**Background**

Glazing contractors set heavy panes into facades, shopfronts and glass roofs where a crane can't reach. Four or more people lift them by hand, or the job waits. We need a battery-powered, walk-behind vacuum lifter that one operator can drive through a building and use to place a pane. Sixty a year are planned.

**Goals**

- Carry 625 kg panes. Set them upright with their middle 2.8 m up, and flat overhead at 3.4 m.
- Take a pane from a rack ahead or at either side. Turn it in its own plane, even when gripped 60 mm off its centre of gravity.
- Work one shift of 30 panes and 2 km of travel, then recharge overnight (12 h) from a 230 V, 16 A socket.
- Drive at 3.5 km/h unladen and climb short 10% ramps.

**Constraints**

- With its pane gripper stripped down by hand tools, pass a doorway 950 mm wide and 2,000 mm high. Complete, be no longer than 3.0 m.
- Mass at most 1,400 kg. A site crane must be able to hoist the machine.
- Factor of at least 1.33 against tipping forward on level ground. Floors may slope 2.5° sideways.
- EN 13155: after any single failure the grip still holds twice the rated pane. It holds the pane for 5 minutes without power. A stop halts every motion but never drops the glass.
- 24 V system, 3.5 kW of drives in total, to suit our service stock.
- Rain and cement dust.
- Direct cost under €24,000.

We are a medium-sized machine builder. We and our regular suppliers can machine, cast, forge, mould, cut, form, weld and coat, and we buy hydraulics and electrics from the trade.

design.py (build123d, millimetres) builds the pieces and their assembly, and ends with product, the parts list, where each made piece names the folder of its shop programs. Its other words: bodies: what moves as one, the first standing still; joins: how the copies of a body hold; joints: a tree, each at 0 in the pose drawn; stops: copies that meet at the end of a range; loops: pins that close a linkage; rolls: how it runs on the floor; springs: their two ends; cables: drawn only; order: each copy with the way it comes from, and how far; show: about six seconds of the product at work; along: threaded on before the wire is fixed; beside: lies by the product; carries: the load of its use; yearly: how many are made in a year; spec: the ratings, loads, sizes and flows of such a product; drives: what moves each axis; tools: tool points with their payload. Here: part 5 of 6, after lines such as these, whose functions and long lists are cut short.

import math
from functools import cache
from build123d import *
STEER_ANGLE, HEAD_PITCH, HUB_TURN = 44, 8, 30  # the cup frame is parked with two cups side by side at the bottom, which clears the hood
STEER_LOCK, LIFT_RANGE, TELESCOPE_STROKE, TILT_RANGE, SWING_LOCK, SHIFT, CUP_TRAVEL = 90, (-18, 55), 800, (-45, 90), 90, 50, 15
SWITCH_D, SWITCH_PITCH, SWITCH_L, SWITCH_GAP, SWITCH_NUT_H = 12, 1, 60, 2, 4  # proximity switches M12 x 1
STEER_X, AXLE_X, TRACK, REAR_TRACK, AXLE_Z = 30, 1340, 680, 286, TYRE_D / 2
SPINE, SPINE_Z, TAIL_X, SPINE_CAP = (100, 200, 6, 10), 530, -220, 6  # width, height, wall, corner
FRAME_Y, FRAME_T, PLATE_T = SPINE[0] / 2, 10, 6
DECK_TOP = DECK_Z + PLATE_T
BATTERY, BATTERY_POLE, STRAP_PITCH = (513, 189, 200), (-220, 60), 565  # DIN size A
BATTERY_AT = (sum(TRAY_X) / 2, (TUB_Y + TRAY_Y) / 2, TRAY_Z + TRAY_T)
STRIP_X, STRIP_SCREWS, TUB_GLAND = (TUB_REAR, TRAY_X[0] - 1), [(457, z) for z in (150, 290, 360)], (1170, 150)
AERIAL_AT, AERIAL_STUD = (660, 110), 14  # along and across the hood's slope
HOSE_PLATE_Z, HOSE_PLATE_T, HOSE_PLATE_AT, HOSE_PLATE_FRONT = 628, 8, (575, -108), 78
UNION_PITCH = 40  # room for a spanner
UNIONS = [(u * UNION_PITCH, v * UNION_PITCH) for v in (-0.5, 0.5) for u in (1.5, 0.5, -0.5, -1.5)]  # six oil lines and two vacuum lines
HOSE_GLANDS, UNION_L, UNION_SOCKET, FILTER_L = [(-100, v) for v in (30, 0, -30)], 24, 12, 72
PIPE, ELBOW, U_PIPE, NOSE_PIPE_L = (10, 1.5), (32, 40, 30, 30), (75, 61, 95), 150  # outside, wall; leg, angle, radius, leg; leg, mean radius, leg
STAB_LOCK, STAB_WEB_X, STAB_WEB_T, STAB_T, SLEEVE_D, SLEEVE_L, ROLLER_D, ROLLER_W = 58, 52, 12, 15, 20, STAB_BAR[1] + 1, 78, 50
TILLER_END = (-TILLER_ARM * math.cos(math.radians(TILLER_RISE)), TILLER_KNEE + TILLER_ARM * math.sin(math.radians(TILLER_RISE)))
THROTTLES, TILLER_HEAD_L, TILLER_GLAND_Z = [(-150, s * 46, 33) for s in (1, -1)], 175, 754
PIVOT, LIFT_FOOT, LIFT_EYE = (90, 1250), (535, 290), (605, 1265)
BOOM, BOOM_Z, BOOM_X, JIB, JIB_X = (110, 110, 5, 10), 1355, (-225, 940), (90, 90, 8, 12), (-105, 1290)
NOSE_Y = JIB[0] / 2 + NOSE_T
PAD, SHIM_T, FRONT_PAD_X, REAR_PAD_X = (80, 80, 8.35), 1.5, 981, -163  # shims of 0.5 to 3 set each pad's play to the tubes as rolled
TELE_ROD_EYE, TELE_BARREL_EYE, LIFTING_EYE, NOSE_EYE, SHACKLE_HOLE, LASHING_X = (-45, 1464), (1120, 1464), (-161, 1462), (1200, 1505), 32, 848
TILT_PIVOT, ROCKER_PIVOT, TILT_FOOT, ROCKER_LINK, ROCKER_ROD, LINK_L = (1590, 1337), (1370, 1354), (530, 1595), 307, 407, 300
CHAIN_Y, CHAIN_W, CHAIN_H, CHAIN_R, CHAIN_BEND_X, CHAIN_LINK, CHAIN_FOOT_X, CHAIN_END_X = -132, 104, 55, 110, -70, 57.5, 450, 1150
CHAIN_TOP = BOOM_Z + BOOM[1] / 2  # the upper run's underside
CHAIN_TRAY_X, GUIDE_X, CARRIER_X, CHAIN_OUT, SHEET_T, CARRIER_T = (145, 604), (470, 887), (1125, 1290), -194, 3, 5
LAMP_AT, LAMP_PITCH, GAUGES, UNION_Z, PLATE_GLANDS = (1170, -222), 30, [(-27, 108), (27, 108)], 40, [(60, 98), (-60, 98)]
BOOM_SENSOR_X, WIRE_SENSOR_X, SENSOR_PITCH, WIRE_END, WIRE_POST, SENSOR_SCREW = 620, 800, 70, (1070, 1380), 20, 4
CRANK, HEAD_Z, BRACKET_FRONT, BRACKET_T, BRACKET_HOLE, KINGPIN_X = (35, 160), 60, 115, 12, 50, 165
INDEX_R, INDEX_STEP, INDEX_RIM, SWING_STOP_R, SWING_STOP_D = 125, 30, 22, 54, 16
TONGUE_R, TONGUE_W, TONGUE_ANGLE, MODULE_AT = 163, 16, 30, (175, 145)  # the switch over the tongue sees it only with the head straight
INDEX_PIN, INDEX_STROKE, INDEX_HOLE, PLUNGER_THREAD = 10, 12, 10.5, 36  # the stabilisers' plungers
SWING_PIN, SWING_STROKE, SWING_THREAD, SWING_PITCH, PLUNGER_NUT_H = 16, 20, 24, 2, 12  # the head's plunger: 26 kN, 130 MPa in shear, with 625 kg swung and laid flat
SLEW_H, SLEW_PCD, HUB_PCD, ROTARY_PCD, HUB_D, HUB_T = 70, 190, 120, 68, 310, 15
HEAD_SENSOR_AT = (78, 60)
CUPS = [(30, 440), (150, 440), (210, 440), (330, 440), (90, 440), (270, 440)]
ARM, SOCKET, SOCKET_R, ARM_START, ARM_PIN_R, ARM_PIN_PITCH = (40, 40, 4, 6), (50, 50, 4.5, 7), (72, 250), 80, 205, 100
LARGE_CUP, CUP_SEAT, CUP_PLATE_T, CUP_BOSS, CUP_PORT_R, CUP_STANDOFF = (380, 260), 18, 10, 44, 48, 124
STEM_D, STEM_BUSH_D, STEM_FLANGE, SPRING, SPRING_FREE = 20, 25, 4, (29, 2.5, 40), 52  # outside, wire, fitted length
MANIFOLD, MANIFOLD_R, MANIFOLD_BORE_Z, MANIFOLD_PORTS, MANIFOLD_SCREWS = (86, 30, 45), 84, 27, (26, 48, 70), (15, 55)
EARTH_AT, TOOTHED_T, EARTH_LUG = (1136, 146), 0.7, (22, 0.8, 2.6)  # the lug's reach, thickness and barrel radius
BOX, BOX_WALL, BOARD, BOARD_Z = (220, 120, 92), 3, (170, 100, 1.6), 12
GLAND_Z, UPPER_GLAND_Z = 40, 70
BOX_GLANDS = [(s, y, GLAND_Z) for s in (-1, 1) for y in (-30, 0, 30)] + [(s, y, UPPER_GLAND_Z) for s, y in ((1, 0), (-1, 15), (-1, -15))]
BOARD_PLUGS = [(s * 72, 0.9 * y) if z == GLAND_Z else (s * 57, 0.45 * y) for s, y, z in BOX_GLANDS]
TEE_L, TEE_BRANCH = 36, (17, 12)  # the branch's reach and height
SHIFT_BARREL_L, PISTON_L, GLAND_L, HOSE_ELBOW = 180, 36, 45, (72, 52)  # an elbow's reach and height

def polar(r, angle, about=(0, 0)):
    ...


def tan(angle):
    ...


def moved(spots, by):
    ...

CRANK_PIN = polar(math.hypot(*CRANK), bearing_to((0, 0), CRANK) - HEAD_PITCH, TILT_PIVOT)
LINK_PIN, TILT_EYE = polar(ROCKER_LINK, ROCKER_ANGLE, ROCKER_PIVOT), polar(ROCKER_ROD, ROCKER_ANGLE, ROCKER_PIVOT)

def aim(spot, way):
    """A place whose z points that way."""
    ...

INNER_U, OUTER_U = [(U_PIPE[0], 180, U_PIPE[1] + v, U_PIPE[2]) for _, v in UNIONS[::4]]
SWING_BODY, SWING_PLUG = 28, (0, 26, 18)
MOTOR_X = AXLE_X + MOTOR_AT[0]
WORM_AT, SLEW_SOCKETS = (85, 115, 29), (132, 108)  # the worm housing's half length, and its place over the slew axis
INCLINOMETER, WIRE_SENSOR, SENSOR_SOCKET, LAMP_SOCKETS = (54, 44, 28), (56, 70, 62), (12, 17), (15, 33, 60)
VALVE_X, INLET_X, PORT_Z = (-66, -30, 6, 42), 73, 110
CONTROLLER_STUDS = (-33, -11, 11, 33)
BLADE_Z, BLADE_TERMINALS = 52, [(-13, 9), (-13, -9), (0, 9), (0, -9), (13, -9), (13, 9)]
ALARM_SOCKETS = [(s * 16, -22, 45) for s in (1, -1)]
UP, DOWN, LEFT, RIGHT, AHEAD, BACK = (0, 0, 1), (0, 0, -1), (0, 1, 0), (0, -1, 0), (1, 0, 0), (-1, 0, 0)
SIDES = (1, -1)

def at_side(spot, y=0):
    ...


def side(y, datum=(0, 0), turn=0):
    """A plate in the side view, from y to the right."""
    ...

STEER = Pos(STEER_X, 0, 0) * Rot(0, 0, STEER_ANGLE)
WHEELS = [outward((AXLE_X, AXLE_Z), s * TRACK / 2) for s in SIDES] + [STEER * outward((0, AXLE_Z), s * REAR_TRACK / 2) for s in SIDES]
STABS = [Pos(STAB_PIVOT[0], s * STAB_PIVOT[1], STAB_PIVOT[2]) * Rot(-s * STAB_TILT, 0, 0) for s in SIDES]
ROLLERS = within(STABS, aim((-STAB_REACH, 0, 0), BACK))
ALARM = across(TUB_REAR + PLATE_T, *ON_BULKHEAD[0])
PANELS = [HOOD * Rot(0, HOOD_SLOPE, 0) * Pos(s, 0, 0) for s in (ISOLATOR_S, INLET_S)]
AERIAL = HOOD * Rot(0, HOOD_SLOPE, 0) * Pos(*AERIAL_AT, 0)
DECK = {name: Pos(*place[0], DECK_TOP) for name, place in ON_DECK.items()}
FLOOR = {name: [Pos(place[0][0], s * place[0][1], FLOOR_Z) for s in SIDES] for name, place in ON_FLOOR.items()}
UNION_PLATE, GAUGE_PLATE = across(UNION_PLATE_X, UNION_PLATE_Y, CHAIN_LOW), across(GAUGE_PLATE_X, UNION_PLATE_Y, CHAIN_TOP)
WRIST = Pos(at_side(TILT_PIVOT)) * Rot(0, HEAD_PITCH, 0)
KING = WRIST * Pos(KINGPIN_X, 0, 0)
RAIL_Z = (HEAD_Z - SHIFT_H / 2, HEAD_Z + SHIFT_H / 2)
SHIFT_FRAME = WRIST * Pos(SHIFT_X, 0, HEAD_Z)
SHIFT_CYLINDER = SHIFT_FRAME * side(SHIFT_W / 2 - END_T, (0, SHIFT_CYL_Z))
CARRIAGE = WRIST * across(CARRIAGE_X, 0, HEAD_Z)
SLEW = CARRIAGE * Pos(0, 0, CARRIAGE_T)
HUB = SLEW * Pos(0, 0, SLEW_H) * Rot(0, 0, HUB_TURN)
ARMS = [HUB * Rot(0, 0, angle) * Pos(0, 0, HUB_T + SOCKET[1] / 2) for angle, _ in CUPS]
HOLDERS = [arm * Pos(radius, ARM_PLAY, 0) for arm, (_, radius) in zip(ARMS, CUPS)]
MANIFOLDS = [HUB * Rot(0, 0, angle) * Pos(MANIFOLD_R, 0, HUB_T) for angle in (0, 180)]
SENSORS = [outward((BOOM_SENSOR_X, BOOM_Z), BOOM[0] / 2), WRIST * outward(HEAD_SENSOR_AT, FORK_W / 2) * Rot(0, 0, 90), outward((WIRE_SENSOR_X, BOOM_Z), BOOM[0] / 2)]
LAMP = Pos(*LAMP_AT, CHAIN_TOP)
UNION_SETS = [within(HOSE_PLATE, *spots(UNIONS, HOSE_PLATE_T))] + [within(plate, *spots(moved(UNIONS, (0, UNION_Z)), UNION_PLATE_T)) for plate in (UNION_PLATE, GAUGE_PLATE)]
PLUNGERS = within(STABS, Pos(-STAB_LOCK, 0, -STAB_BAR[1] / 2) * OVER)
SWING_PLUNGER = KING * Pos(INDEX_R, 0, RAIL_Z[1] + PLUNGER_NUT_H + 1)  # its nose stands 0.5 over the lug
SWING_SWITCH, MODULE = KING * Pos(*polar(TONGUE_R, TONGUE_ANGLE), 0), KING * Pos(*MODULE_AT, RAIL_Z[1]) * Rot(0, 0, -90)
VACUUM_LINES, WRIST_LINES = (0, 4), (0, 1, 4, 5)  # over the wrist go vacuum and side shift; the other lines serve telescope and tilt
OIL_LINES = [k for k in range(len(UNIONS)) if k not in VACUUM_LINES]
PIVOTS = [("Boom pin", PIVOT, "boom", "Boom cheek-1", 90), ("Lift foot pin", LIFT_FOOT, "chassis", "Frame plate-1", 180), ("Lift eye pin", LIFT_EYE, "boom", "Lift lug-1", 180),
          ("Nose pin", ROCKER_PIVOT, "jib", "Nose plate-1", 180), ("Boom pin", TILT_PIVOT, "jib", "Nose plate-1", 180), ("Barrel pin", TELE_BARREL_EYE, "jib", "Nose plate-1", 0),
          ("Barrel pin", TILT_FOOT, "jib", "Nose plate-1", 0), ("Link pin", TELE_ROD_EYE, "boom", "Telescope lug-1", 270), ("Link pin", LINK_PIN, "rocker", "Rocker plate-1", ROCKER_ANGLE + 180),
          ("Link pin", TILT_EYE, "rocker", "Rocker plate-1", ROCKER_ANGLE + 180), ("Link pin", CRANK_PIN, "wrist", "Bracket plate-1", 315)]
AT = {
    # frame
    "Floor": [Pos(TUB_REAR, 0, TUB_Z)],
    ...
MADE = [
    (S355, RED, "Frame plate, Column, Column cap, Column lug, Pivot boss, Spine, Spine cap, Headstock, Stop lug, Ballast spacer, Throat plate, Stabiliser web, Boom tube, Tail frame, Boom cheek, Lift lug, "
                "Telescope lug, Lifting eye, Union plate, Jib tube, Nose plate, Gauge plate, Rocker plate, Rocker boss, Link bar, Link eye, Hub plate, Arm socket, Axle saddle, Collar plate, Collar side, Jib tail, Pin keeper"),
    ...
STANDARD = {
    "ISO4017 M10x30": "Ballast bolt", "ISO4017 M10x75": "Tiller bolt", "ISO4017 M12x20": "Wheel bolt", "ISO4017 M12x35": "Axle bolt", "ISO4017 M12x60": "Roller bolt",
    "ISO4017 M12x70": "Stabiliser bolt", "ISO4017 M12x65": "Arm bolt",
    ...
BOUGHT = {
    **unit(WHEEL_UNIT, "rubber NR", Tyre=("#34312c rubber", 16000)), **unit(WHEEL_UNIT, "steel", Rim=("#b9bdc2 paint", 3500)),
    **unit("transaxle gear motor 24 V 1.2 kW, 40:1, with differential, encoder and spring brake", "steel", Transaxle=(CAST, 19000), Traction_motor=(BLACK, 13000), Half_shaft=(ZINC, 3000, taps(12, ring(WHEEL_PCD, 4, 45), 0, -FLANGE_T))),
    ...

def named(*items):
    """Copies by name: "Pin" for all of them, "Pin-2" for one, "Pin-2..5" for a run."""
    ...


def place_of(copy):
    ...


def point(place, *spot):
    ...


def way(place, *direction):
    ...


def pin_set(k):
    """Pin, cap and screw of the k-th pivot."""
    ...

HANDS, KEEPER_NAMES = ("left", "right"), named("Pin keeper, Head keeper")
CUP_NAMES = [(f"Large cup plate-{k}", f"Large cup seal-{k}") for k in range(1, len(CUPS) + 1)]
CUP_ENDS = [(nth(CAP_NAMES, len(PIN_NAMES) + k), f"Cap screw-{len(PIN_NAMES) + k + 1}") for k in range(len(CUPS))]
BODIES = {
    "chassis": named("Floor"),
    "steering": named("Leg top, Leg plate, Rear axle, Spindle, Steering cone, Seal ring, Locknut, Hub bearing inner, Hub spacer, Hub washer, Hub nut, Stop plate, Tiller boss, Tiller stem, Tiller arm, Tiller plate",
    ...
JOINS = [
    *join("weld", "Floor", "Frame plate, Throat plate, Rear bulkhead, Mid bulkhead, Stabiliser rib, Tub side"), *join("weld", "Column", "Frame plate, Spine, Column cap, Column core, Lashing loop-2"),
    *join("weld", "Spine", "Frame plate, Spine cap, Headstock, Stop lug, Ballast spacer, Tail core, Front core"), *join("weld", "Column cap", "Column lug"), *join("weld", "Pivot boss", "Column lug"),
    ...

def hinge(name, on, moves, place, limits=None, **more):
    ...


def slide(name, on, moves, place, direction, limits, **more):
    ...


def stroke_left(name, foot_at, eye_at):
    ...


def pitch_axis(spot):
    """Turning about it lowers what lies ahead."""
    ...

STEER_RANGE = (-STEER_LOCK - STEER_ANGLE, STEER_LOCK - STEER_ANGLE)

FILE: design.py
JOINTS = [
    hinge("steering", "chassis", "steering", Pos(STEER_X, 0, SPINE_Z), STEER_RANGE, holds_by="hand"),
    *[hinge(f"front {hand} wheel", "chassis", f"front {hand} wheel", aim(at.position, LEFT)) for hand, at in zip(HANDS, WHEELS)],
    *[hinge(f"rear {hand} wheel", "steering", f"rear {hand} wheel", aim(at.position, way(STEER, *LEFT))) for hand, at in zip(HANDS, WHEELS[2:])],
    *[hinge(f"{hand} stabiliser", "chassis", f"{hand} stabiliser", STABS[k] * Rot(180 - 180 * k, 0, 0), (0, 90), after={f"{hand} lock": INDEX_STROKE}, holds_by=[f"Index pin-{k + 1}", f"Clevis top-{k + 1}"]) for k, hand in enumerate(HANDS)],
    *[slide(f"{hand} lock", f"{hand} stabiliser", f"{hand} lock", at, UP, (0, INDEX_STROKE), holds_by=[f"Index plunger-{k}", f"Index pin-{k}"]) for k, (hand, at) in enumerate(zip(HANDS, PLUNGERS), 1)],
    *[hinge(f"{hand} roller", f"{hand} stabiliser", f"{hand} roller", at * Pos(0, 0, SLEEVE_L / 2)) for hand, at in zip(HANDS, ROLLERS)],
    hinge("lift", "chassis", "boom", side(0, PIVOT), LIFT_RANGE),
    hinge("lift barrel", "chassis", "lift barrel", side(0, LIFT_FOOT)),
    slide("lift rod", "lift barrel", "lift rod", AT["Lift rod"][0] * Pos(-250, 0, 0), AHEAD, stroke_left("lift", LIFT_FOOT, LIFT_EYE)),
    slide("telescope", "boom", "jib", Pos(FRONT_PAD_X, 0, BOOM_Z), AHEAD, (0, TELESCOPE_STROKE)),
    hinge("telescope barrel", "jib", "telescope barrel", pitch_axis(TELE_BARREL_EYE)),
    slide("telescope rod", "telescope barrel", "telescope rod", AT["Telescope rod"][0] * Pos(-250, 0, 0), AHEAD, stroke_left("telescope", TELE_BARREL_EYE, TELE_ROD_EYE)),
    # With the boom low, the controller stops the tilt before a cup meets the hood.
    hinge("tilt", "jib", "wrist", pitch_axis(TILT_PIVOT), [limit - HEAD_PITCH for limit in TILT_RANGE]),
    hinge("rocker", "jib", "rocker", pitch_axis(ROCKER_PIVOT)),
    hinge("link", "rocker", "link", pitch_axis(LINK_PIN)),
    hinge("tilt barrel", "jib", "tilt barrel", pitch_axis(TILT_FOOT)),
    slide("tilt rod", "tilt barrel", "tilt rod", AT["Tilt rod"][0] * Pos(-270, 0, 0), AHEAD, stroke_left("tilt", TILT_FOOT, TILT_EYE)),
    # The head is swung by hand with the boom level. Unless the plunger's switch reads "home" and the tongue's switch "straight", the tilt only keeps the kingpin plumb.
    # With the plunger out, lift, telescope and travel stand still, and the buzzer sounds if the kingpin is over 1 degree off plumb.
    hinge("swing", "wrist", "shift frame", KING * Pos(0, 0, HEAD_Z), (-SWING_LOCK, SWING_LOCK), after={"swing lock": SWING_STROKE}, holds_by=["Swing pin-1", "Index lug-1"]),
    slide("swing lock", "shift frame", "swing lock", SWING_PLUNGER, UP, (0, SWING_STROKE), holds_by=["Swing plunger-1", "Swing pin-1"]),
    slide("side shift", "shift frame", "carriage", SHIFT_FRAME, LEFT, (-SHIFT, SHIFT)),
    hinge("rotation", "carriage", "cup frame", SLEW * Pos(0, 0, SLEW_H / 2)),
    *[slide(f"cup {k}", "cup frame", f"cup {k}", at, DOWN, (0, CUP_TRAVEL)) for k, at in enumerate(HOLDERS, 1)],
]
STOPS = [
    *[{"joint": "steering", "at": limit, "between": ["Stop plate-1", "Stop lug-1"]} for limit in STEER_RANGE],
    *[{"joint": f"{hand} stabiliser", "at": limit, "between": [f"Stabiliser bar-{k}", f"Clevis post-{k}"]} for k, hand in enumerate(HANDS, 1) for limit in (0, 90)],
    *[{"joint": "swing", "at": s * SWING_LOCK, "between": ["Swing stop screw-1", "Slotted lug-1"]} for s in SIDES],
    *[{"joint": "telescope", "at": limit, "between": ["Telescope barrel-1", "Telescope rod-1"]} for limit in (0, TELESCOPE_STROKE)],
    *[{"joint": "side shift", "at": s * SHIFT, "between": ["Shift barrel-1", "Shift rod-1"]} for s in SIDES],
    *[{"joint": f"cup {k}", "at": limit, "between": [copy, f"Stem bush-{k}"]} for k, ends in enumerate(CUP_ENDS, 1) for limit, copy in ((0, ends[0]), (CUP_TRAVEL, f"Cup stem-{k}"))],
]


def put(items, direction=None, travel=400, frame=Location(), **more):
    return [{"put": named(items) if items[0] != "@" else [items], **({"from": way(frame, *direction), "travel": travel} if direction else {}), **more}]


def one_by_one(items, direction, travel=400, frame=Location()):
    return [step for copy in named(items) for step in put(copy, direction, travel, frame)]


def fit(items, travel=60, direction=UP):
    """Each copy comes along its own axis; those that come the same way go in together."""
    ways = {}
    for copy in named(items):
        ways.setdefault(tuple(way(place_of(copy), *direction)), []).append(copy)
    return [{"put": together, "from": list(along), "travel": travel} for along, together in ways.items()]


def fit_units(*pieces, travel=60, direction=UP):
    """The parts of a bought unit go in as one."""
    return [step for parts in zip(*map(named, pieces)) for step in put(", ".join(parts), direction, travel, place_of(parts[0]))]


def both_sides(items, travel=400, frame=Location()):
    return [step for k, copy in enumerate(named(items)) for step in put(copy, (LEFT, RIGHT)[k % 2], travel, frame)]


def group(name, steps, direction, travel=400, frame=Location(), **more):
    return [{"group": name, "steps": [step for some in steps for step in some]}, *put("@" + name, direction, travel, frame, **more)]


def pin_in(k, travel=420, then=None):
    if then:
        return [{"put": [copy], "path": [[travel * v for v in way(place_of(copy), *UP)], then]} for copy in pin_set(k)]
    return [step for copy in pin_set(k) for step in fit(copy, travel)]


ORDER = [
    # the welded frame
    *put("Floor"), *put("Frame plate-1", UP), *fit("Pin keeper-2"), *group("column", [put("Column"), fit("Column core", 800), put("Lashing loop-2", LEFT)], RIGHT),
    *group("spine", [put("Spine"), put("Front core", AHEAD)], RIGHT), *put("Frame plate-2", UP, 1200), *put("Headstock", UP), *put("Tail core", BACK), *put("Spine cap", BACK), *put("Stop lug", UP), *both_sides("Ballast spacer"),
    *put("Column cap", UP), *put("Pivot boss", UP), *both_sides("Column lug"), *put("Throat plate", BACK, 40), *both_sides("Rear bulkhead"), *put("Mid bulkhead", AHEAD),
    *put("Tunnel plate", UP), *both_sides("Stabiliser rib"), *put("Hose plate", UP), *both_sides("Tub side"),
    *put("Front plate", AHEAD), *put("Axle saddle", DOWN, 140), *both_sides("Battery tray"), *put("Cover tab", UP), *both_sides("Stabiliser web"),
    *[step for k, at in enumerate(STABS, 1) for step in put(f"Clevis top-{k}", BACK, 20, at) + put(f"Clevis post-{k}", DOWN, 140, at) + put(f"Clevis bottom-{k}", DOWN, 140, at)], *fit("Pivot bush, Grease nipple-1"),
    # axle, steering and wheels
    *put("Transaxle, Traction motor, Half shaft", DOWN), *fit("Axle bolt"),
    *fit_units("Steering cup-1", "Steering cone-1", direction=DOWN), *fit_units("Steering cup-2", "Steering cone-2", direction=DOWN), *fit("Steering seal", direction=DOWN), *fit("Grease nipple-4"),
    *group("steering leg", [put("Leg top"), put("Spindle", UP), one_by_one("Leg plate", DOWN), put("Rear axle", LEFT, 450, STEER),
                            *[group(f"rear hub {k}", [put(f"Rear hub-{k}"), fit_units(f"Hub bearing inner-{2 * k - 1}", f"Hub bearing outer-{2 * k - 1}", direction=DOWN), fit(f"Hub spacer-{k}", 100),
                                                      fit_units(f"Hub bearing inner-{2 * k}", f"Hub bearing outer-{2 * k}")], UP, 150, WHEELS[k + 1]) for k in (1, 2)],
                            fit("Hub washer"), fit("Hub nut"), fit_units("Rim-3..4", "Tyre-3..4", travel=250), fit("Wheel bolt-9..16", 100)], DOWN, 600),
    *fit("Seal ring", 100), *fit("Locknut", 100), *fit_units("Rim-1..2", "Tyre-1..2", travel=250), *fit("Wheel bolt-1..8", 100),
    *group("tiller", [put("Stop plate"), put("Tiller boss", UP), put("Tiller stem", UP), put("Tiller arm", UP), put("Tiller plate", BACK, 100, STEER), put("Tiller head, Belly switch, Throttle", BACK, 100, STEER),
                      fit("Tiller head screw"), fit("Stop button"), put("Remote cradle", UP), fit("Cradle screw"), put("Cradle floor", UP), fit("Gland-17")], UP, 100),
    *fit("Tiller bolt", 100), *fit("Tiller nut"),
    # ballast and stabilisers
    *put("Ballast bar", LEFT), *both_sides("Ballast plate", 200), *fit("Ballast washer"), *fit("Ballast bolt"), *both_sides("Tub strip"), *fit("Strip screw"),
    *[step for k, at in enumerate(STABS, 1) for step in group(f"stabiliser {k}", [put(f"Stabiliser bar-{k}"), fit(f"Sleeve-{k}"), fit(f"Sleeve-{k + 2}"), fit(f"Roller-{k}"), fit(f"Roller washer-{k}"), fit(f"Roller bolt-{k}")], BACK, 150, at)],
    *fit("Stabiliser bolt", 75), *fit_units("Index plunger", "Index pin"), *fit("Proximity switch-1..2", 45), *fit("Switch nut-1..2", 25), *fit("Gland-18..19", 30),
    # vacuum, hydraulics and electrics
    *put("Lift barrel, Lift rod", UP, 1100), *pin_in(1, 260, [0, 0, 400]),
    *[{"put": named(items), "path": [[0, 0, 150], [200, 0, 0], [0, 0, 500]]} for items in ("Vacuum pump", "Floor screw-1..4", "Vacuum valve", "Floor screw-5..8")],
    *[step for k in (1, 2) for step in group(f"tank {k}", [put(f"Tank tube-{k}"), put(f"Tank end-{k}", AHEAD), put(f"Tank port end-{k}", BACK), put(f"Tank foot-{k}", DOWN), fit(f"Tank fitting-{k}")], UP, 500)], *fit("Floor screw-9..12", 550),
    *fit("Vacuum alarm"), *fit("Alarm screw"),
    *put("Deck", UP), *fit("Deck screw"), *put("Pump block, Pump motor, Oil tank", UP), *put("Valve block, Pump controller, Traction controller, Contactor, Main fuse, Charger, Radio receiver", UP),
    *group("control box", [put("Control box"), put("Control board", UP, 100), fit("Board screw", 100), fit("Gland-1..9"), put("Control lid", UP), fit("Lid screw")], UP), *fit("Earth lock washer-2"), *fit("Earth lug-2"), *fit("Unit screw, Earth screw", 300),
    *fit("Union-1..8, Gland-10..12"), *fit("Elbow pipe, Vacuum filter"),
    # booms
    *group("outer boom", [put("Boom tube"), put("Tail frame", BACK), both_sides("Boom cheek"), both_sides("Lift lug"), both_sides("Telescope lug"), both_sides("Lifting eye"), put("Lashing loop-1", DOWN),
                          fit("Collar side"), fit("Collar plate"), fit("Pin keeper-1, Pin keeper-3, Pin keeper-8"),
                          put("Chain tray", RIGHT), put("Union plate", RIGHT), put("Guide floor", RIGHT), put("Guide cover", UP), fit("Inclinometer-1, Wire sensor"), fit("Sensor screw-1..2, Sensor screw-5..6")], UP),
    *pin_in(0), *pin_in(2), *fit("Union-9..16, Gland-13..14"),
    *group("inner boom", [put("Jib tube"), put("Jib tail", BACK), both_sides("Nose plate"), fit("Pin keeper-4..7"), put("Chain carrier", RIGHT), put("Gauge plate", UP), put("Mouth cover", BACK, 1300), put("Wiper", BACK, 1300),
                          fit("Rear shim"), fit("Rear pad"), fit("Rear pad screw"), fit("Union-17..24, Gland-15..16"), fit("Gauge tee"), fit("Nose pipe"), fit("Gauge"),
                          put("Lamp base, Green lamp, Red lamp", UP), fit("Lamp screw"), fit("Wire post"), fit("Sensor screw-9"), fit("Front pad"), fit("Front shim")], AHEAD, 1400),
    *fit("Front pad screw"), *fit("Mouth screw", 30), *put("Tail cover", BACK), *fit("Tail screw"), *put("Telescope barrel, Telescope rod", UP), *pin_in(5), *pin_in(7),
    *put("Fixed chain, Moving chain", in_place="threaded"), *put("Chain foot screw", path=[[0, 0, 80], [0, -250, 0]]), *fit("Chain end screw", 25),
    *fit("Chain nut", 20), *fit("Inner return pipe, Outer return pipe"),
    # wrist and head
    *group("rocker", [put("Rocker boss"), both_sides("Rocker plate"), fit("Pin keeper-9..10"), fit("Fork bush-1..2, Grease nipple-2")], UP), *pin_in(3),
    *group("head bracket", [put("Bracket front"), put("Bracket plate-1", BACK, 300, WRIST), put("Bracket boss", RIGHT), put("Bracket plate-2", RIGHT), put("Index lug, Slotted lug", AHEAD, 200, WRIST),
                            fit("Head keeper-1"), fit("Tilt bush, Fork bush-3..4, Grease nipple-3"), fit("Inclinometer-2"), fit("Sensor screw-3..4")], AHEAD), *pin_in(4),
    *group("link", [put("Link bar"), put("Link eye", LEFT), put("Link bush", LEFT)], UP), *pin_in(8), *pin_in(10),
    *put("Tilt barrel, Tilt rod", UP), *pin_in(6), *pin_in(9), *fit("Port adapter", 200), *fit("Hose elbow", 200),
    *group("shift frame", [put("Bottom rail"), both_sides("Frame end"), put("Top rail", UP, 100, WRIST), fit("Head keeper-2"),
                           group("carriage", [put("Carriage plate"), put("Open cheek, Rod cheek", BACK, 200, WRIST), fit("Guide bush"), put("Slew housing, Slew ring, Slew motor", UP, 200, SLEW), fit("Slew screw"),
                                              put("Rotary stator, Rotary rotor", DOWN, 250, SLEW), fit("Rotary screw"), put("Shift barrel, Shift rod", LEFT), fit("Shift rod screw")], AHEAD, 200, WRIST),
                           put("Guide bar", LEFT, 420), fit("Guide cap"), fit("Guide screw, Shift barrel screw")], AHEAD, 300, WRIST),
    *pin_in(len(PIVOTS)), *fit("Swing stop screw"), *fit("Plunger nut"), *fit_units("Swing plunger", "Swing pin", travel=80),
    *fit("Proximity switch-3"), *fit("Switch nut-3"), *fit("Switch module"), *fit("Sensor screw-7..8"),
    # cup frame
    *group("hub", [put("Hub plate"), one_by_one("Arm socket", UP, 100, HUB), fit("Hub dowel, Diamond pin"), put("Manifold", UP, 100, HUB), fit("Manifold screw"), fit("Manifold fitting", 20),
                   fit("Long arm", 250, AHEAD), fit("Arm bolt", 80), fit("Arm nut")], UP, 150, HUB), *fit("Hub screw"),
    *[step for k, (cup, ends) in enumerate(zip(CUP_NAMES, CUP_ENDS), 1) for step in group(f"cup {k}", [
        put(f"Cup holder-{k}"), fit(f"Weld nut-{k}"), fit(f"Stem bush-{k}"), fit(f"Cup spring-{k}"), fit(f"Cup stem-{k}", 120), fit(ends[0]), fit(ends[1]),
        group(f"suction pad {k}", [put(", ".join(cup)), fit(f"Cup fitting-{k}")], UP, 60, HUB)], AHEAD, 150, ARMS[k - 1])],
    *fit("Star knob", 80),
    # batteries and covers
    *put("Battery", UP), *put("Battery strap", UP), *fit("Strap screw"), *fit("Strap nut", 20), *fit("Pole clamp"), *both_sides("Battery cover"), *fit("Cover screw"),
    *group("main hood", [put("Rear hood"), put("Middle hood", AHEAD), fit("Isolator, Mains inlet"), fit("Panel screw, Earth stud"), fit("Earth lock washer-1"), fit("Earth lug-1"), fit("Panel nut, Earth nut")], None, path=[[0, 0, 6], [60, 0, 0], [0, 0, 200], [300, 0, 0]]),
    *group("front hood", [put("Front hood"), put("Hood nose", AHEAD), fit("Aerial"), fit("Aerial nut", 20)], UP), *fit("Hood screw"), *fit("Transmitter"),
]


# Hoses and cables
# A hose ends where its swaged fitting would begin, and a cable where its lug or plug would

def station(body, spot, direction, frame=Location()):
    return [body, point(frame, *spot), way(frame, *Vector(direction).normalized())]


def laid(body, r, *corners, frame=Location()):
    """Straight runs from corner to corner, with bends of radius r where the runs are long enough."""
    at = [Vector(c) for c in corners]
    runs = [b - a for a, b in zip(at, at[1:])]
    wants = [0, *[r * tan(a.get_angle(b) / 2) for a, b in zip(runs, runs[1:])], 0]
    room = [1, *[min(1, run.length / (a + b + 1e-9)) for run, a, b in zip(runs, wants, wants[1:])], 1]
    cuts = [want * min(a, b) for want, a, b in zip(wants, room, room[1:])]
    found = []
    for a, b, run, first, last in zip(at, at[1:], runs, cuts, cuts[1:]):
        ends = [a + run.normalized() * first, b - run.normalized() * last]
        found += [station(body, end, run, frame) for end in (ends if (ends[1] - ends[0]).length > 2 else ends[:1] if first == 0 else ends[1:])]
    return found


def slung(bodies, line, y, out=0, aside=0):
    """A free curve through points of the side view, offset to one lane of its bundle. The first and the last point only aim it."""
    found = []
    for body, before, here, after in zip(bodies, line, line[1:], line[2:]):
        ahead = ((Vector(here) - Vector(before)).normalized() + (Vector(after) - Vector(here)).normalized()).normalized()
        found.append(station(body, (here[0] + ahead.Y * out, y + aside, here[1] - ahead.X * out), (ahead.X, 0, ahead.Y)))
    return found


def cable(d, finish, *stretches):
    return {"d": d, "finish": finish, "through": [one for some in stretches for one in some]}


def mouth(body, place, height, sense=1):
    """At a fitting's end: leaving it along its z, or with sense -1 coming the other way."""
    return [station(body, (0, 0, height), (0, 0, sense), place)]


def pipe_end(body, place, pipe, sense):
    first, angle, r, last = pipe
    x, z = polar(last, 90 - angle, polar(r, 180 - angle, (r, first)))
    return [station(body, (x, 0, z), at_side(polar(sense, 90 - angle)), place)]


def arch(d, finish, a, b, top):
    """From one upright terminal to another."""
    return cable(d, finish, laid("chassis", 4 * d, a, (*a[:2], top), (*b[:2], top), b))


def wire(d, finish, *corners, body="chassis"):
    return cable(d, finish, laid(body, 4 * d, *corners))


def on_deck(name, *spot):
    return tuple(point(DECK[name], *spot))


HOSE, BLUE, LIVE, GREY, EARTH = "black rubber", "#2f62c8 plastic", "#b8242f plastic", "dark grey plastic", "#a9c23a plastic"
OIL_D, AIR_D, POWER_D, TRUNK_D, SIGNAL_D, LEAD_D, FITTING_TIP = 10, 8, 10, 8, 6, 4, 18
LINE_D = [AIR_D if k % 4 == 0 else OIL_D for k in range(len(UNIONS))]

# The bundle from the hood to the boom, and the one over the wrist
BOOM_LOOP, BOOM_LOOP_Y, BOOM_LOOP_ON = [(480, 728), (400, 748), (282, 773), (186, 830), (158, 936), (345, 1114), (450, 1114), (600, 1108)], -120, ["chassis"] * 4 + ["boom"] * 2
WRIST_LOOP, WRIST_LOOP_Y = [(1480, 1462), (1560, 1440), (1640, 1340), (1840, 1180), (1850, 1105), (1860, 1045)], -170
NOSE_LANE = -110  # the gap that stays between nose plate and shift frame with the head swung to the right


def boom_loop(out=0, aside=0):
    return slung(BOOM_LOOP_ON, BOOM_LOOP, BOOM_LOOP_Y, out, aside)


def wrist_loop(out=0, aside=0):
    return slung(["jib"] * 2, WRIST_LOOP, NOSE_LANE, out, aside) + slung(["shift frame"] * 2, WRIST_LOOP[2:], WRIST_LOOP_Y, out, aside)


def in_chain(up, aside):
    """One lane through the cable chain; what lies uppermost in the lower run lies lowest in the upper."""
    y, middle, r = CHAIN_Y + aside, CHAIN_TOP + CHAIN_H / 2 - CHAIN_R, CHAIN_R - up
    return [station("boom", (CHAIN_FOOT_X + 12, y, middle - r), BACK), *[station("boom", at_side(polar(r, a, (CHAIN_BEND_X, middle)), y), at_side(polar(1, a - 90))) for a in range(270, 89, -45)],
            station("boom", (GUIDE_X[1], y, middle + r), AHEAD), station("jib", (CHAIN_END_X + 12, y, middle + r), AHEAD)]


def valve_port(x, s):
    return on_deck("Valve block", x, s * 14, PORT_Z)


def tail(k):
    return tuple(point(UNION_SETS[0][k], 0, 0, -UNION_L))


def coiled(k, finish, manifold, port):
    """From a manifold along an arm to its cup."""
    arm, reach, aside, r, pitch = ARMS[k], CUPS[k][1], -56 if CUPS[k][0] == 90 else 56, 24, 26
    start = Vector(point(arm.inverse() * MANIFOLDS[manifold], MANIFOLD_PORTS[port], 0, MANIFOLD[2] + FITTING_TIP))
    over, first, turns = start.Z + 30 + 9 * port, SOCKET_R[1] + 25, int((reach - SOCKET_R[1] - 150) / pitch)
    coil = [station("cup frame", (first + pitch * q / 4, *polar(r, 90 + 90 * q, (aside, 0))), (pitch / (2 * math.pi), *polar(r, 180 + 90 * q)), arm) for q in range(4 * turns + 1)]
    lead = laid("cup frame", 4 * AIR_D, start, (start.X, start.Y, over), (first - 75, aside + 35, over), frame=arm)
    fitting = AT["Cup fitting"][k]
    return cable(AIR_D, finish, mouth("cup frame", MANIFOLDS[manifold] * Pos(MANIFOLD_PORTS[port], 0, MANIFOLD[2]), FITTING_TIP), lead[1:-1], coil[:-1],
                 [station("cup frame", (reach - CUP_PORT_R - 40, aside / 2, 62), (1, -aside / 90, 0.2), arm)], mouth(f"cup {k + 1}", fitting, FITTING_TIP, -1))


LINES = []
for k, (u, v) in enumerate(UNIONS):
    d, column, upper = LINE_D[k], k % 4, v > 0
    if column:  # oil, from the valve block
        port, level = valve_port(VALVE_X[column], 1 if upper else -1), 490 + 22 * column
        LINES.append(wire(d, HOSE, port, (*port[:2], level), (tail(0)[0], HOSE_PLATE_AT[1] + 1.9 * v, level), (*tail(k)[:2], level), tail(k)))
        rise = pipe_end("chassis", AT["Elbow pipe"][OIL_LINES.index(k)], ELBOW, 1)
    else:  # vacuum, from its filter
        rise = mouth("chassis", UNION_SETS[0][k], UNION_L + FILTER_L) + [station("chassis", (HOSE_PLATE_AT[0], HOSE_PLATE_AT[1] + v, 790), BACK)]
    pipe = AT["Outer return pipe" if upper else "Inner return pipe"][column]
    LINES.append(cable(d, HOSE, rise, boom_loop(-v * (0.7 if abs(u) < UNION_PITCH else 0.3), 0.26 * u), pipe_end("boom", pipe, OUTER_U if upper else INNER_U, -1)))
    LINES.append(cable(d, HOSE, mouth("boom", UNION_SETS[1][k], -UNION_L, -1), in_chain(0.35 * v, 0.56 * u), mouth("jib", UNION_SETS[2][(k + 4) % 8], -UNION_L)))
    start = Vector(point(UNION_SETS[2][k], 0, 0, UNION_L))
    turn, top = 1410 - 0.7 * v, 1625 - 0.7 * v
    if column > 1:  # back over the nose to the telescope or the tilt cylinder
        elbow, body = AT["Hose elbow"][2 * column - 4 + upper], ("telescope barrel", "tilt barrel")[column - 2]
        ahead, end = [point(elbow, HOSE_ELBOW[0] + more, 0, HOSE_ELBOW[1]) for more in (45, 0)]
        sag = [(1031, -85, 1584 - v / 3), (800, -81, 1582 + v / 3)] if column == 3 else []
        run = laid("jib", 90, start, (turn, start.Y, start.Z), (turn, start.Y, top), (1220, start.Y, top), *sag, ahead, end)
        LINES.append(cable(d, HOSE, run[:-2], [[body, *one[1:]] for one in run[-2:]]))
    else:  # over the wrist, round a hanging loop and up behind the shift frame
        lane = 262 + v / 3 - 20 * (1 - column)
        if column:
            port = Vector(point(WRIST.inverse() * SHIFT_CYLINDER, -36, 0, 36 if upper else 158))
            last = laid("shift frame", 34, (lane + 50, -175, -250), (lane + 45, -215, -290), (lane, -255, -240), (lane, -255, port.Z + 0.7 * v), (lane, port.Y, port.Z + 0.7 * v), port, frame=WRIST)
        else:
            port = Vector(point(WRIST.inverse() * CARRIAGE, 0, -34, -46 if upper else -22))
            level = port.Z - (28 if upper else 42)
            last = laid("carriage", 28, (lane + 65, -185, -235), (lane + 60, -215, -270), (lane + 20, -240, -225), (lane + 20, -240, level), (lane + 20, -50, level), (port.X, 0, level), port, frame=WRIST)
        LINES.append(cable(d, HOSE, mouth("jib", AT["Nose pipe"][WRIST_LINES.index(k)], NOSE_PIPE_L), wrist_loop(-0.3 * v, 0.3 * (u - UNION_PITCH)), last[1:]))

LIFT_VALVE = [Vector(point(AT["Lift barrel"][0], 365, y, -52)) for y in (-13, 13, 0)]
PUMP_STUDS, DRIVE_STUDS = [[on_deck(name, x, 14, 60) for x in CONTROLLER_STUDS] for name in ("Pump controller", "Traction controller")]  # motor, motor, plus, minus
FUSE_STUDS, CONTACTOR_STUDS = [on_deck("Main fuse", x, 0, 42) for x in (-28, 28)], [on_deck("Contactor", x, 0, 102) for x in (-13, 13)]
BLADES = [on_deck("Main fuse", x, y, BLADE_Z) for x, y in BLADE_TERMINALS]
BOARD_FUSE, SLEW_FUSE, CHARGER_FUSE, MINUS_POST = BLADES[:2], BLADES[2:4], *BLADES[4:]
ISOLATOR_STUDS = [tuple(point(PANELS[0], 0, y, -42)) for y in (-12, 12)]
POLE_X, POLE_Z, POLE_Y = BATTERY_AT[0] + BATTERY_POLE[0], BATTERY_AT[2] + BATTERY[2] + 13, [BATTERY_AT[1] + s * BATTERY_POLE[1] for s in (-1, 1)]


def at_lug(k, ahead=0, off=0):
    return point(AT["Earth lug"][k], EARTH_LUG[0] + ahead, 0, EARTH_LUG[2] + off)


def from_box(k, aside=0):
    """Up from a plug on the board, to the height of the k-th gland."""
    x, y = BOARD_PLUGS[k]
    return [on_deck("Control box", x, y + aside, z) for y, z in ((y, BOARD_Z + BOARD[2]), BOX_GLANDS[k][1:])]


BOX_Z, UPPER_Z, WIRE_Y = DECK_TOP + GLAND_Z, DECK_TOP + UPPER_GLAND_Z, NOSE_Y + WIRE_POST + 1
HOSE_GLAND_AT = moved(HOSE_GLANDS, HOSE_PLATE_AT)  # tiller, trunk, slew motor
SOCKETS = [point(at, s * SENSOR_SOCKET[0], -its[1] / 2, SENSOR_SOCKET[1]) for at, its in zip(SENSORS, (INCLINOMETER, INCLINOMETER, WIRE_SENSOR)) for s in SIDES]
LAMP_PLUGS, LAMP_LANE = [point(LAMP, 25, 0, z) for z in LAMP_SOCKETS], -236
MODULE_PLUGS = [point(MODULE, s * SENSOR_SOCKET[0], -INCLINOMETER[1] / 2, SENSOR_SOCKET[1]) for s in SIDES]


def through(plate, k, *zs):
    """Points on the axis of the k-th gland of the union plate or the gauge plate."""
    return [point(plate, *PLATE_GLANDS[k], z) for z in zs]

def on_top_rail(*spot):
    return point(KING, spot[0], spot[1], RAIL_Z[1] + spot[2])


OIL_AND_AIR = [
    *LINES, cable(46, HOSE, boom_loop()), cable(34, HOSE, wrist_loop()),
    *[arch(OIL_D, HOSE, on_deck("Pump block", 0, y, 160), valve_port(INLET_X, s), top) for y, s, top in ((-30, 1, 532), (0, -1, 546))],
    *[cable(OIL_D, HOSE, laid("chassis", 34, valve_port(VALVE_X[0], s), (*valve_port(VALVE_X[0], s)[:2], 484), (end.X - 10, end.Y, 484), (end.X - 5, end.Y, 570))[:-1], [station("lift barrel", end, AT["Lift barrel"][0].x_axis.direction)])
      for s, end in zip((-1, 1), LIFT_VALVE)],
    *[one for pump, valve, tank in zip(FLOOR["Vacuum pump"], FLOOR["Vacuum valve"], AT["Tank fitting"]) for one in (
        arch(AIR_D, BLUE, point(pump, 40, 0, 96), point(valve, -22, 0, 62), 258), wire(AIR_D, BLUE, point(tank, 0, 0, FITTING_TIP), (*point(valve, 22, 0, 0)[:2], tank.position.Z), point(valve, 22, 0, 62)))],
    wire(AIR_D, BLUE, point(FLOOR["Vacuum valve"][0], 0, 0, 62), (680, 110, 290), (620, 110, 290), (620, 110, 445), (*tail(4)[:2], 445), tail(4)),
    wire(AIR_D, BLUE, point(FLOOR["Vacuum valve"][1], 0, 0, 62), (680, -110, 290), (*tail(0)[:2], 290), tail(0)),
    *[cable(AIR_D, finish, laid("cup frame", 0, (15 - MANIFOLD_R, 0, MANIFOLD_BORE_Z), (-FITTING_TIP, 0, MANIFOLD_BORE_Z), frame=at)) for at, finish in zip(MANIFOLDS, (BLUE, HOSE))],
    *[cable(LEAD_D, BLUE, laid("jib", 12, (u, v, 18), (u, v, out), (UNION_PITCH, v - 16, out), (UNION_PITCH, UNION_Z + UNIONS[k][1] + 20, out), point(GAUGE_PLATE.inverse() * tee, -TEE_BRANCH[0], 0, TEE_BRANCH[1]), frame=GAUGE_PLATE))
      for (u, v), tee, k, out in zip(GAUGES, AT["Gauge tee"], VACUUM_LINES, (58, 44))],
    *[coiled(k, (BLUE, HOSE)[manifold], manifold, port) for k, manifold, port in ((3, 0, 2), (4, 0, 1), (2, 0, 0), (1, 1, 2), (5, 1, 1), (0, 1, 0))],
]
POWER = [
    wire(POWER_D, HOSE, (POLE_X + 8, POLE_Y[0] - 13, POLE_Z), (600, 140, POLE_Z), (648, 110, POLE_Z), (648, -110, POLE_Z), (600, -140, POLE_Z), (POLE_X + 8, 13 - POLE_Y[0], POLE_Z)),
    wire(POWER_D, LIVE, (POLE_X + 8, 13 - POLE_Y[1], POLE_Z), (598, -255, POLE_Z), (598, -150, POLE_Z), (634, -100, 385), (634, -5, 365), (985, 6, 365), (FUSE_STUDS[0][0], FUSE_STUDS[0][1] + 5, 372)),
    wire(POWER_D, HOSE, (POLE_X + 8, POLE_Y[1] - 13, POLE_Z), (598, 255, POLE_Z), (598, 150, POLE_Z), (634, 100, 385), (634, 8, 380), (880, 4, 378), (968, 2, 378), (968, -16, 440), (*PUMP_STUDS[3][:2], 440), PUMP_STUDS[3]),
    wire(POWER_D, LIVE, FUSE_STUDS[1], (*FUSE_STUDS[1][:2], 490), (1160, -34, 490), (1160, -16, 548), (ISOLATOR_STUDS[0][0] - 8, -16, 540), ISOLATOR_STUDS[0]),
    # the leads to the hood have 200 of slack, so that it can be set aside without undoing them
    wire(POWER_D, LIVE, ISOLATOR_STUDS[1], (ISOLATOR_STUDS[1][0] - 8, 12, 540), (1090, 20, 535), (1090, -60, 520), (CONTACTOR_STUDS[0][0], -45, 510), CONTACTOR_STUDS[0]),
    arch(POWER_D, LIVE, CONTACTOR_STUDS[1], PUMP_STUDS[2], 472), arch(POWER_D, LIVE, PUMP_STUDS[2], DRIVE_STUDS[2], 446), arch(POWER_D, HOSE, PUMP_STUDS[3], DRIVE_STUDS[3], 432),
    *[wire(POWER_D, finish, stud_at, (*stud_at[:2], top), (800, y, top), (710, y, top), (710, y, 493)) for finish, stud_at, y, top in zip((LIVE, HOSE), PUMP_STUDS, (60, 96), (560, 560))],
    *[wire(POWER_D, finish, stud_at, (*stud_at[:2], top), (1142, y, top), (1146, y, 293), (MOTOR_X - 25, y, 293)) for finish, stud_at, y, top in zip((LIVE, HOSE), DRIVE_STUDS, (6, -6), (478, 464))],
    wire(TRUNK_D, HOSE, point(PANELS[1], 26, 0, -30), (1290, 40, 505), (1290, 105, 470), (1125, 110, 470), (1125, 110, 365), on_deck("Charger", -105, 28, 29)),
    *[wire(SIGNAL_D, finish, on_deck("Charger", -105, y, 40), (1130, 82 + y, 376), (1122, 82 + y, 425), (1122, stud_at[1] + aside, 450 + y / 3), (stud_at[0], stud_at[1] + aside, 450 + y / 3), (*stud_at[:2], 415), stud_at)
      for finish, y, stud_at, aside in ((LIVE, -30, CHARGER_FUSE, -14), (HOSE, -42, DRIVE_STUDS[3], 12))],
    wire(SIGNAL_D, LIVE, (CONTACTOR_STUDS[0][0], CONTACTOR_STUDS[0][1] + 5, 432), (CONTACTOR_STUDS[0][0], -2, 455), (990, -2, 455), (*BOARD_FUSE[0][:2], 425), BOARD_FUSE[0]),
    wire(LEAD_D, EARTH, point(PANELS[1], 0, 0, -42), point(PANELS[1], 0, 0, -62), at_lug(0, 30, 58), at_lug(0, 30), at_lug(0)),
    wire(LEAD_D, EARTH, at_lug(0), at_lug(0, 45, 6), (1020, EARTH_AT[1], 540), (1230, EARTH_AT[1], 520), (1230, EARTH_AT[1], 480), (1105, EARTH_AT[1], 480), (1102, EARTH_AT[1], 365), at_lug(1, 14), at_lug(1)),
    arch(LEAD_D, LIVE, DRIVE_STUDS[2], SLEW_FUSE[0], 438), arch(LEAD_D, HOSE, DRIVE_STUDS[3], MINUS_POST, 448),
]
SIGNALS = [
    *[wire(LEAD_D, finish, *from_box(2, s * 2.2), (1125, -46 + s * 2.2, BOX_Z), (1120, -46 + s * 2.2, 455), (*stud_at[:2], 462 if s > 0 else 420), stud_at) for finish, s, stud_at in ((LIVE, 1, BOARD_FUSE[1]), (HOSE, -1, DRIVE_STUDS[3]))],
    wire(SIGNAL_D, GREY, *from_box(1), (1128, -76, BOX_Z), (1120, -115, 420), (1062, -127, 420), on_deck("Traction controller", 12, -19, 58)),
    arch(SIGNAL_D, GREY, on_deck("Traction controller", -14, -19, 58), on_deck("Pump controller", 14, -19, 58), 418),
    wire(LEAD_D, GREY, on_deck("Pump controller", 0, -19, 58), (935, -127, 415), (875, -100, 415), (875, -28, 380), on_deck("Contactor", -24, 0, 44)),
    wire(SIGNAL_D, GREY, on_deck("Traction controller", 0, -19, 58), (1050, -127, 450), (1160, 0, 440), (1158, 0, 315), (1150, 70, 305), (MOTOR_X - 48, 165 - 40, 275), (MOTOR_X - 30, 120, 267)),
    wire(TRUNK_D, GREY, *from_box(0), (1128, -106, BOX_Z), (1110, -149, 385), (876, -149, 385), (876, -103, 362), on_deck("Valve block", 86, -16, 26)),
    cable(LEAD_D, GREY, laid("chassis", 20, on_deck("Valve block", -86, 14, 70), (652, -73, 406), (630, 0, 470), (LIFT_VALVE[2].X - 5, 0, 570))[:-1], [station("lift barrel", LIFT_VALVE[2], AT["Lift barrel"][0].x_axis.direction)]),
    wire(SIGNAL_D, GREY, *from_box(5), (1463, -46, BOX_Z), on_deck("Radio receiver", 18, -49, GLAND_Z)),
    wire(TRUNK_D, GREY, *from_box(4), (1470, -76, BOX_Z), (1470, -149, 354), (615, -149, 354), (610, -124, 160), point(FLOOR["Vacuum valve"][1], -33, -14, 29)),
    wire(TRUNK_D, GREY, *from_box(6), (1478, -76, UPPER_Z), (1478, -149, 376), (642, -149, 376), (642, -90, 344), (642, 96, 344), (615, 96, 300), (612, 96, 160), point(FLOOR["Vacuum valve"][0], -33, -14, 29)),
    *[wire(SIGNAL_D, GREY, point(ALARM, *spot), (545, point(ALARM, *spot)[1], point(ALARM, *spot)[2]), *way_down, (640, y, 310), (676, y, 270), point(valve, -4, 16, 88))
      for spot, valve, y, way_down in zip(ALARM_SOCKETS, FLOOR["Vacuum valve"], (126, -94), ([(640, 126, 470)], [(644, 80, 470), (644, -94, 470)]))],
    wire(LEAD_D, HOSE, point(AERIAL, 0, 0, -AERIAL_STUD), point(AERIAL, 0, 0, -50), (1200, 90, 450), (1200, 125, 440), (1430, 112, 440), on_deck("Radio receiver", -15, 30, 48)),
    *[wire(LEAD_D, HOSE, point(switch, 0, 0, SWITCH_L), point(switch, 0, 0, SWITCH_L + 22), (1066, s * 330, TUB_GLAND[1]), (1090, s * 225, TUB_GLAND[1]), (TUB_GLAND[0], s * 225, TUB_GLAND[1]), (TUB_GLAND[0], s * 135, TUB_GLAND[1]),
           (1132, s * 100, 190), (1132, s * 90, 315), (1148, s * 14, 315), (1148, s * 14, 365), (1132, -76 + s * 15, UPPER_Z), *from_box(k)[::-1]) for switch, s, k in zip(AT["Proximity switch"], SIDES, (7, 8))],
    *[wire(SIGNAL_D, GREY, point(valve, -33, 14, 20), point(pump, 54, 14, 20)) for pump, valve in zip(FLOOR["Vacuum pump"], FLOOR["Vacuum valve"])],
    cable(TRUNK_D, HOSE, laid("chassis", 30, on_deck("Pump controller", -14, -19, 58), (921, -127, 470), (660, -140, 470), (*HOSE_GLAND_AT[0], 470), (*HOSE_GLAND_AT[0], 695), (400, -80, 680), (330, -68, 648), (235, -72, 650), (165, -40, 680))[:-1],
          laid("steering", 28, (135, -75, 690), (95, 0, TILLER_GLAND_Z), (10, 0, TILLER_GLAND_Z), at_side(TILLER_END), (TILLER_END[0] - PLATE_T - 60, 0, TILLER_END[1]), frame=STEER)),
    # the trunk goes from unit to unit, out along the boom; it crosses under the cheeks, behind the lift rod's sweep
    cable(TRUNK_D, HOSE, laid("chassis", 26, *from_box(3), (1455, -106, BOX_Z), (1455, -149, 420), (1380, -149, 366), (HOSE_GLAND_AT[1][0], -149, 366), (*HOSE_GLAND_AT[1], 500), (*HOSE_GLAND_AT[1], 690), (440, -120, 725))[:-1], boom_loop(),
          laid("boom", 30, (450, -120, 1114), (510, -120, 1114), (510, -70, 1165), (410, -45, 1175), (410, 80, 1212), (*SOCKETS[0][:2], 1240), SOCKETS[0])[1:]),
    wire(TRUNK_D, HOSE, SOCKETS[1], (*SOCKETS[1][:2], 1284), (*SOCKETS[4][:2], 1284), SOCKETS[4], body="boom"),
    cable(TRUNK_D, HOSE, laid("boom", 30, SOCKETS[5], (*SOCKETS[5][:2], 1275), (780, 30, 1275), *through(UNION_PLATE, 0, 200, -12)), in_chain(0, 0),
          laid("jib", 30, *through(GAUGE_PLATE, 1, -21, 70), (1346, LAMP_LANE, 1470), (1250, LAMP_LANE, 1470), LAMP_PLUGS[2])),
    # to the head it crosses under the nose, clear of rocker and bracket, and arches over the tilt pin's head
    cable(SIGNAL_D, HOSE, laid("jib", 40, LAMP_PLUGS[1], (1250, LAMP_LANE, 1443), (1325, LAMP_LANE - 15, 1443), (1325, -100, 1288), (1325, 95, 1288), (1480, 95, 1288), (1500, 95, 1400))[:-1],
          laid("wrist", 30, (-70, 95, 80), (0, 100, 90), (25, 62, HEAD_SENSOR_AT[1] + SENSOR_SOCKET[0]), point(WRIST.inverse(), *SOCKETS[2]), frame=WRIST)[1:]),
    cable(SIGNAL_D, HOSE, laid("wrist", 20, point(WRIST.inverse(), *SOCKETS[3]), (20, 62, HEAD_SENSOR_AT[1] - SENSOR_SOCKET[0]), (20, 105, 90), (40, 70, 300), (110, 0, 360), frame=WRIST)[:-1],
          laid("shift frame", 30, on_top_rail(-10, 0, 100), on_top_rail(60, 60, 110), on_top_rail(*MODULE_AT, 90), point(MODULE, 0, 0, INCLINOMETER[2]))[1:]),
    wire(LEAD_D, HOSE, point(SWING_PLUNGER, *SWING_PLUG), on_top_rail(INDEX_R - 10, 60, 30), on_top_rail(105, MODULE_AT[1] - SENSOR_SOCKET[0], SENSOR_SOCKET[1]), MODULE_PLUGS[0], body="shift frame"),
    wire(LEAD_D, HOSE, point(AT["Proximity switch"][2], 0, 0, SWITCH_L), point(AT["Proximity switch"][2], 0, 0, SWITCH_L + 25), on_top_rail(100, 130, 55), on_top_rail(100, MODULE_AT[1] + SENSOR_SOCKET[0], SENSOR_SOCKET[1]),
         MODULE_PLUGS[1], body="shift frame"),
    cable(1.5, "stainless steel", [station("boom", (WIRE_SENSOR_X + WIRE_SENSOR[0] / 2, WIRE_Y, WIRE_END[1]), AHEAD), station("jib", (WIRE_END[0] - SENSOR_SCREW / 2, WIRE_Y, WIRE_END[1]), AHEAD)]),
]
SLEW_LOOPS = [laid("carriage", 90, (275, -165, -200), (330, -205, -420), (425, -240, -270), (434, -240, -80), (414, -86 - z, 75), point(WRIST.inverse() * AT["Slew motor"][0], 0, -26, z), frame=WRIST) for z in SLEW_SOCKETS]
SIGNALS += [
    cable(SIGNAL_D, HOSE, laid("jib", 40, LAMP_PLUGS[0], (1250, LAMP_LANE, 1425), (1370, LAMP_LANE, 1425), (1470, NOSE_LANE, 1450), (1540, NOSE_LANE, 1450))[:-1], wrist_loop(), SLEW_LOOPS[0][1:]),
    cable(18, HOSE, wrist_loop()[-1:], SLEW_LOOPS[0][1:-3]),
    # the slew motor's own supply: two cores, unbroken from its fuse and the minus post to its plug
    cable(TRUNK_D, HOSE, laid("chassis", 26, SLEW_FUSE[1], (*SLEW_FUSE[1][:2], 455), (985, -150, 455), (HOSE_GLAND_AT[2][0], -150, 455), (*HOSE_GLAND_AT[2], 520), (*HOSE_GLAND_AT[2], 690), (440, -128, 725))[:-1], boom_loop(0, -8),
          laid("boom", 30, (480, -128, 1114), (520, -228, 1110), (690, -228, 1110), (690, -228, 1240), *through(UNION_PLATE, 1, 118, -12))[1:], in_chain(0, -22),
          laid("jib", 40, *through(GAUGE_PLATE, 0, -21, 160), (1500, NOSE_LANE, 1480))[:-1], wrist_loop(0, 8), SLEW_LOOPS[1][1:]),
]

# Rails
#   24 V, 200 A: two batteries in series, main fuse, isolator, contactor, in 35 mm2. Pump controller (150 A) and pump motor (2 kW); traction controller (180 A), traction motor (175 A at peak), its brake and encoder.
#   24 V, 15 A: from behind the contactor through a blade fuse, in a cable of its own of 2.5 mm2, to the slew motor with its driver and encoder (9 A at peak).
#   24 V, 20 A: from behind the isolator through a blade fuse to the control board, so that the vacuum outlives a stop. The board has a fuse for each of six branches:
#     5 A twice: each vacuum valve unit, in a cable of its own. Its own switch runs its pump (2 A), and it feeds the alarm, whose battery sounds it when either circuit loses vacuum or supply.
#     5 A: eight valve coils (1 A, two at a time), the contactor's coil, two grip and two release coils.
#     3 A with CAN: the trunk to boom inclinometer, draw-wire sensor, signal tower, head inclinometer and the module that reads the swing's two switches; the two stabiliser switches.
#     3 A with CAN: the logic of both motor controllers, the tiller head and the stop button.
#     3 A: radio receiver and the board's regulator (9 to 72 V in).
#   5 V, 0.5 A: from that regulator, for processor, CAN driver, lift pressure sensor and the two vacuum sensors, whose cores run in the valve cables.
#   230 V, 3 A: mains inlet to the sealed charger with its own fuse, which feeds 20 A through a 25 A blade fuse. Hood and deck have an earth stud each, with a toothed washer that bites through the coating.
# The stop has two channels, one in plus and one in minus, each through the stop button and a stop relay of the receiver to a relay on the board. These two lie in series with
# the contactor's coil, the valve coils and the release coils, so every drive is cut. A release also needs the receiver's release relay, which two keys close.
CABLES = OIL_AND_AIR + POWER + SIGNALS

PAYLOAD_KG, APPROACH = 625, 400

product = {
    "name": "Glazing robot 625 kg",
    "yearly": 60,
    "pieces": {
        **{name: {"folder": name.lower().replace(" ", "_"), "material": material, "finish": finish} for material, finish, names in MADE for name in names.split(", ")},
        **{name: {"bought": standard} for standard, names in STANDARD.items() for name in names.split(", ")},
        **BOUGHT,
    },
    "bodies": BODIES,
    "joins": JOINS,
    "joints": JOINTS,
    "stops": STOPS,
    "loops": [{"between": list(bodies), "at": list(at_side(spot)), "axis": list(LEFT)}
              for bodies, spot in ((("lift rod", "boom"), LIFT_EYE), (("link", "wrist"), CRANK_PIN), (("tilt rod", "rocker"), TILT_EYE), (("telescope rod", "boom"), TELE_ROD_EYE))],
    "springs": [{"copy": f"Cup spring-{k}", "from": ["cup frame", point(at, 0, 0, 0)], "to": [f"cup {k}", point(at, 0, 0, SPRING[2])]} for k, at in enumerate(AT["Cup spring"], 1)],
    # Rated at 150 bar, peak at the relief valve's 180 bar. The levers change with the pose: the lift is given with the boom level, and has 15.5 kN m at 55 degrees;
    # the tilt is given for an upright pane on the raised boom, and has 4 kN m at its lower end; the telescope pulls in with 14 kN. One figure stands for each
    "drives": [
        {"joint": "lift", "by": ["Lift barrel-1", "Lift rod-1"], "rated": 23900, "peak": 28700, "speed": 3, "brake": True},
        {"joint": "telescope", "by": ["Telescope rod-1", "Telescope barrel-1"], "rated": 29400, "peak": 35300, "speed": 50, "brake": True},
        {"joint": "tilt", "by": ["Tilt barrel-1", "Tilt rod-1"], "rated": 6200, "peak": 7400, "speed": 5, "brake": True},
        {"joint": "side shift", "by": ["Shift barrel-1", "Shift rod-1"], "rated": 7300, "peak": 8800, "speed": 10, "brake": True},
        {"joint": "rotation", "by": ["Slew housing-1", "Slew ring-1"], "rated": 450, "peak": 600, "speed": 6, "brake": True},
        *[{"joint": f"front {hand} wheel", "by": ["Transaxle-1", f"Half shaft-{k}"], "rated": 100, "peak": 300, "speed": 310, "brake": True} for k, hand in enumerate(HANDS, 1)],
    ],
    # The controller permits these kg for an upright pane, which keeps 1.5 against tipping and 27 kN on a wear pad. Overhead it permits 625 kg, up to 3.83 m.
    #   boom at   -18     0    20    35    45    55 degrees
    #     0 out   625   625   625   625   625   625
    #   300 out   450   420   500   625   625   625
    #   625 out   315   295   350   480   555   625   (3.10 m at 55 degrees)
    #   800 out   235   215   225   265   310   375
    # With the head swung, the chart holds only while both stabiliser switches read "out"; else the boom stays drawn in and no higher than level, where 625 kg
    # tips at 5 degrees of side slope at any steering (4 with the tyres' give). Over 3 degrees of side slope the boom only sinks and draws in. With a pane gripped or the boom over 20 degrees,
    # travel is held to 0.2 m/s and 0.3 m/s2: a dead stop then has 40 J, and tipping takes 150.
    # Each vacuum circuit has 0.326 m2; at the alarm's -0.75 bar and the pads' friction of 0.6 it holds 14.7 kN, and twice the rated pane needs 12.3.
    "tools": [{"on": "Hub plate-1", "at": point(HUB, 0, 0, HUB_T + SOCKET[1] + CUP_STANDOFF), "payload_kg": PAYLOAD_KG}],
    "carries": [{"on": [plate for plate, _ in CUP_NAMES], "newtons": round(PAYLOAD_KG * 9.81)}],
    "rolls": {"along": list(AHEAD), "wheels": [[f"front {hand} wheel", f"Tyre-{k}"] for k, hand in enumerate(HANDS, 1)]},
    "beside": named("Transmitter"),
    "cables": CABLES,
    "order": ORDER,
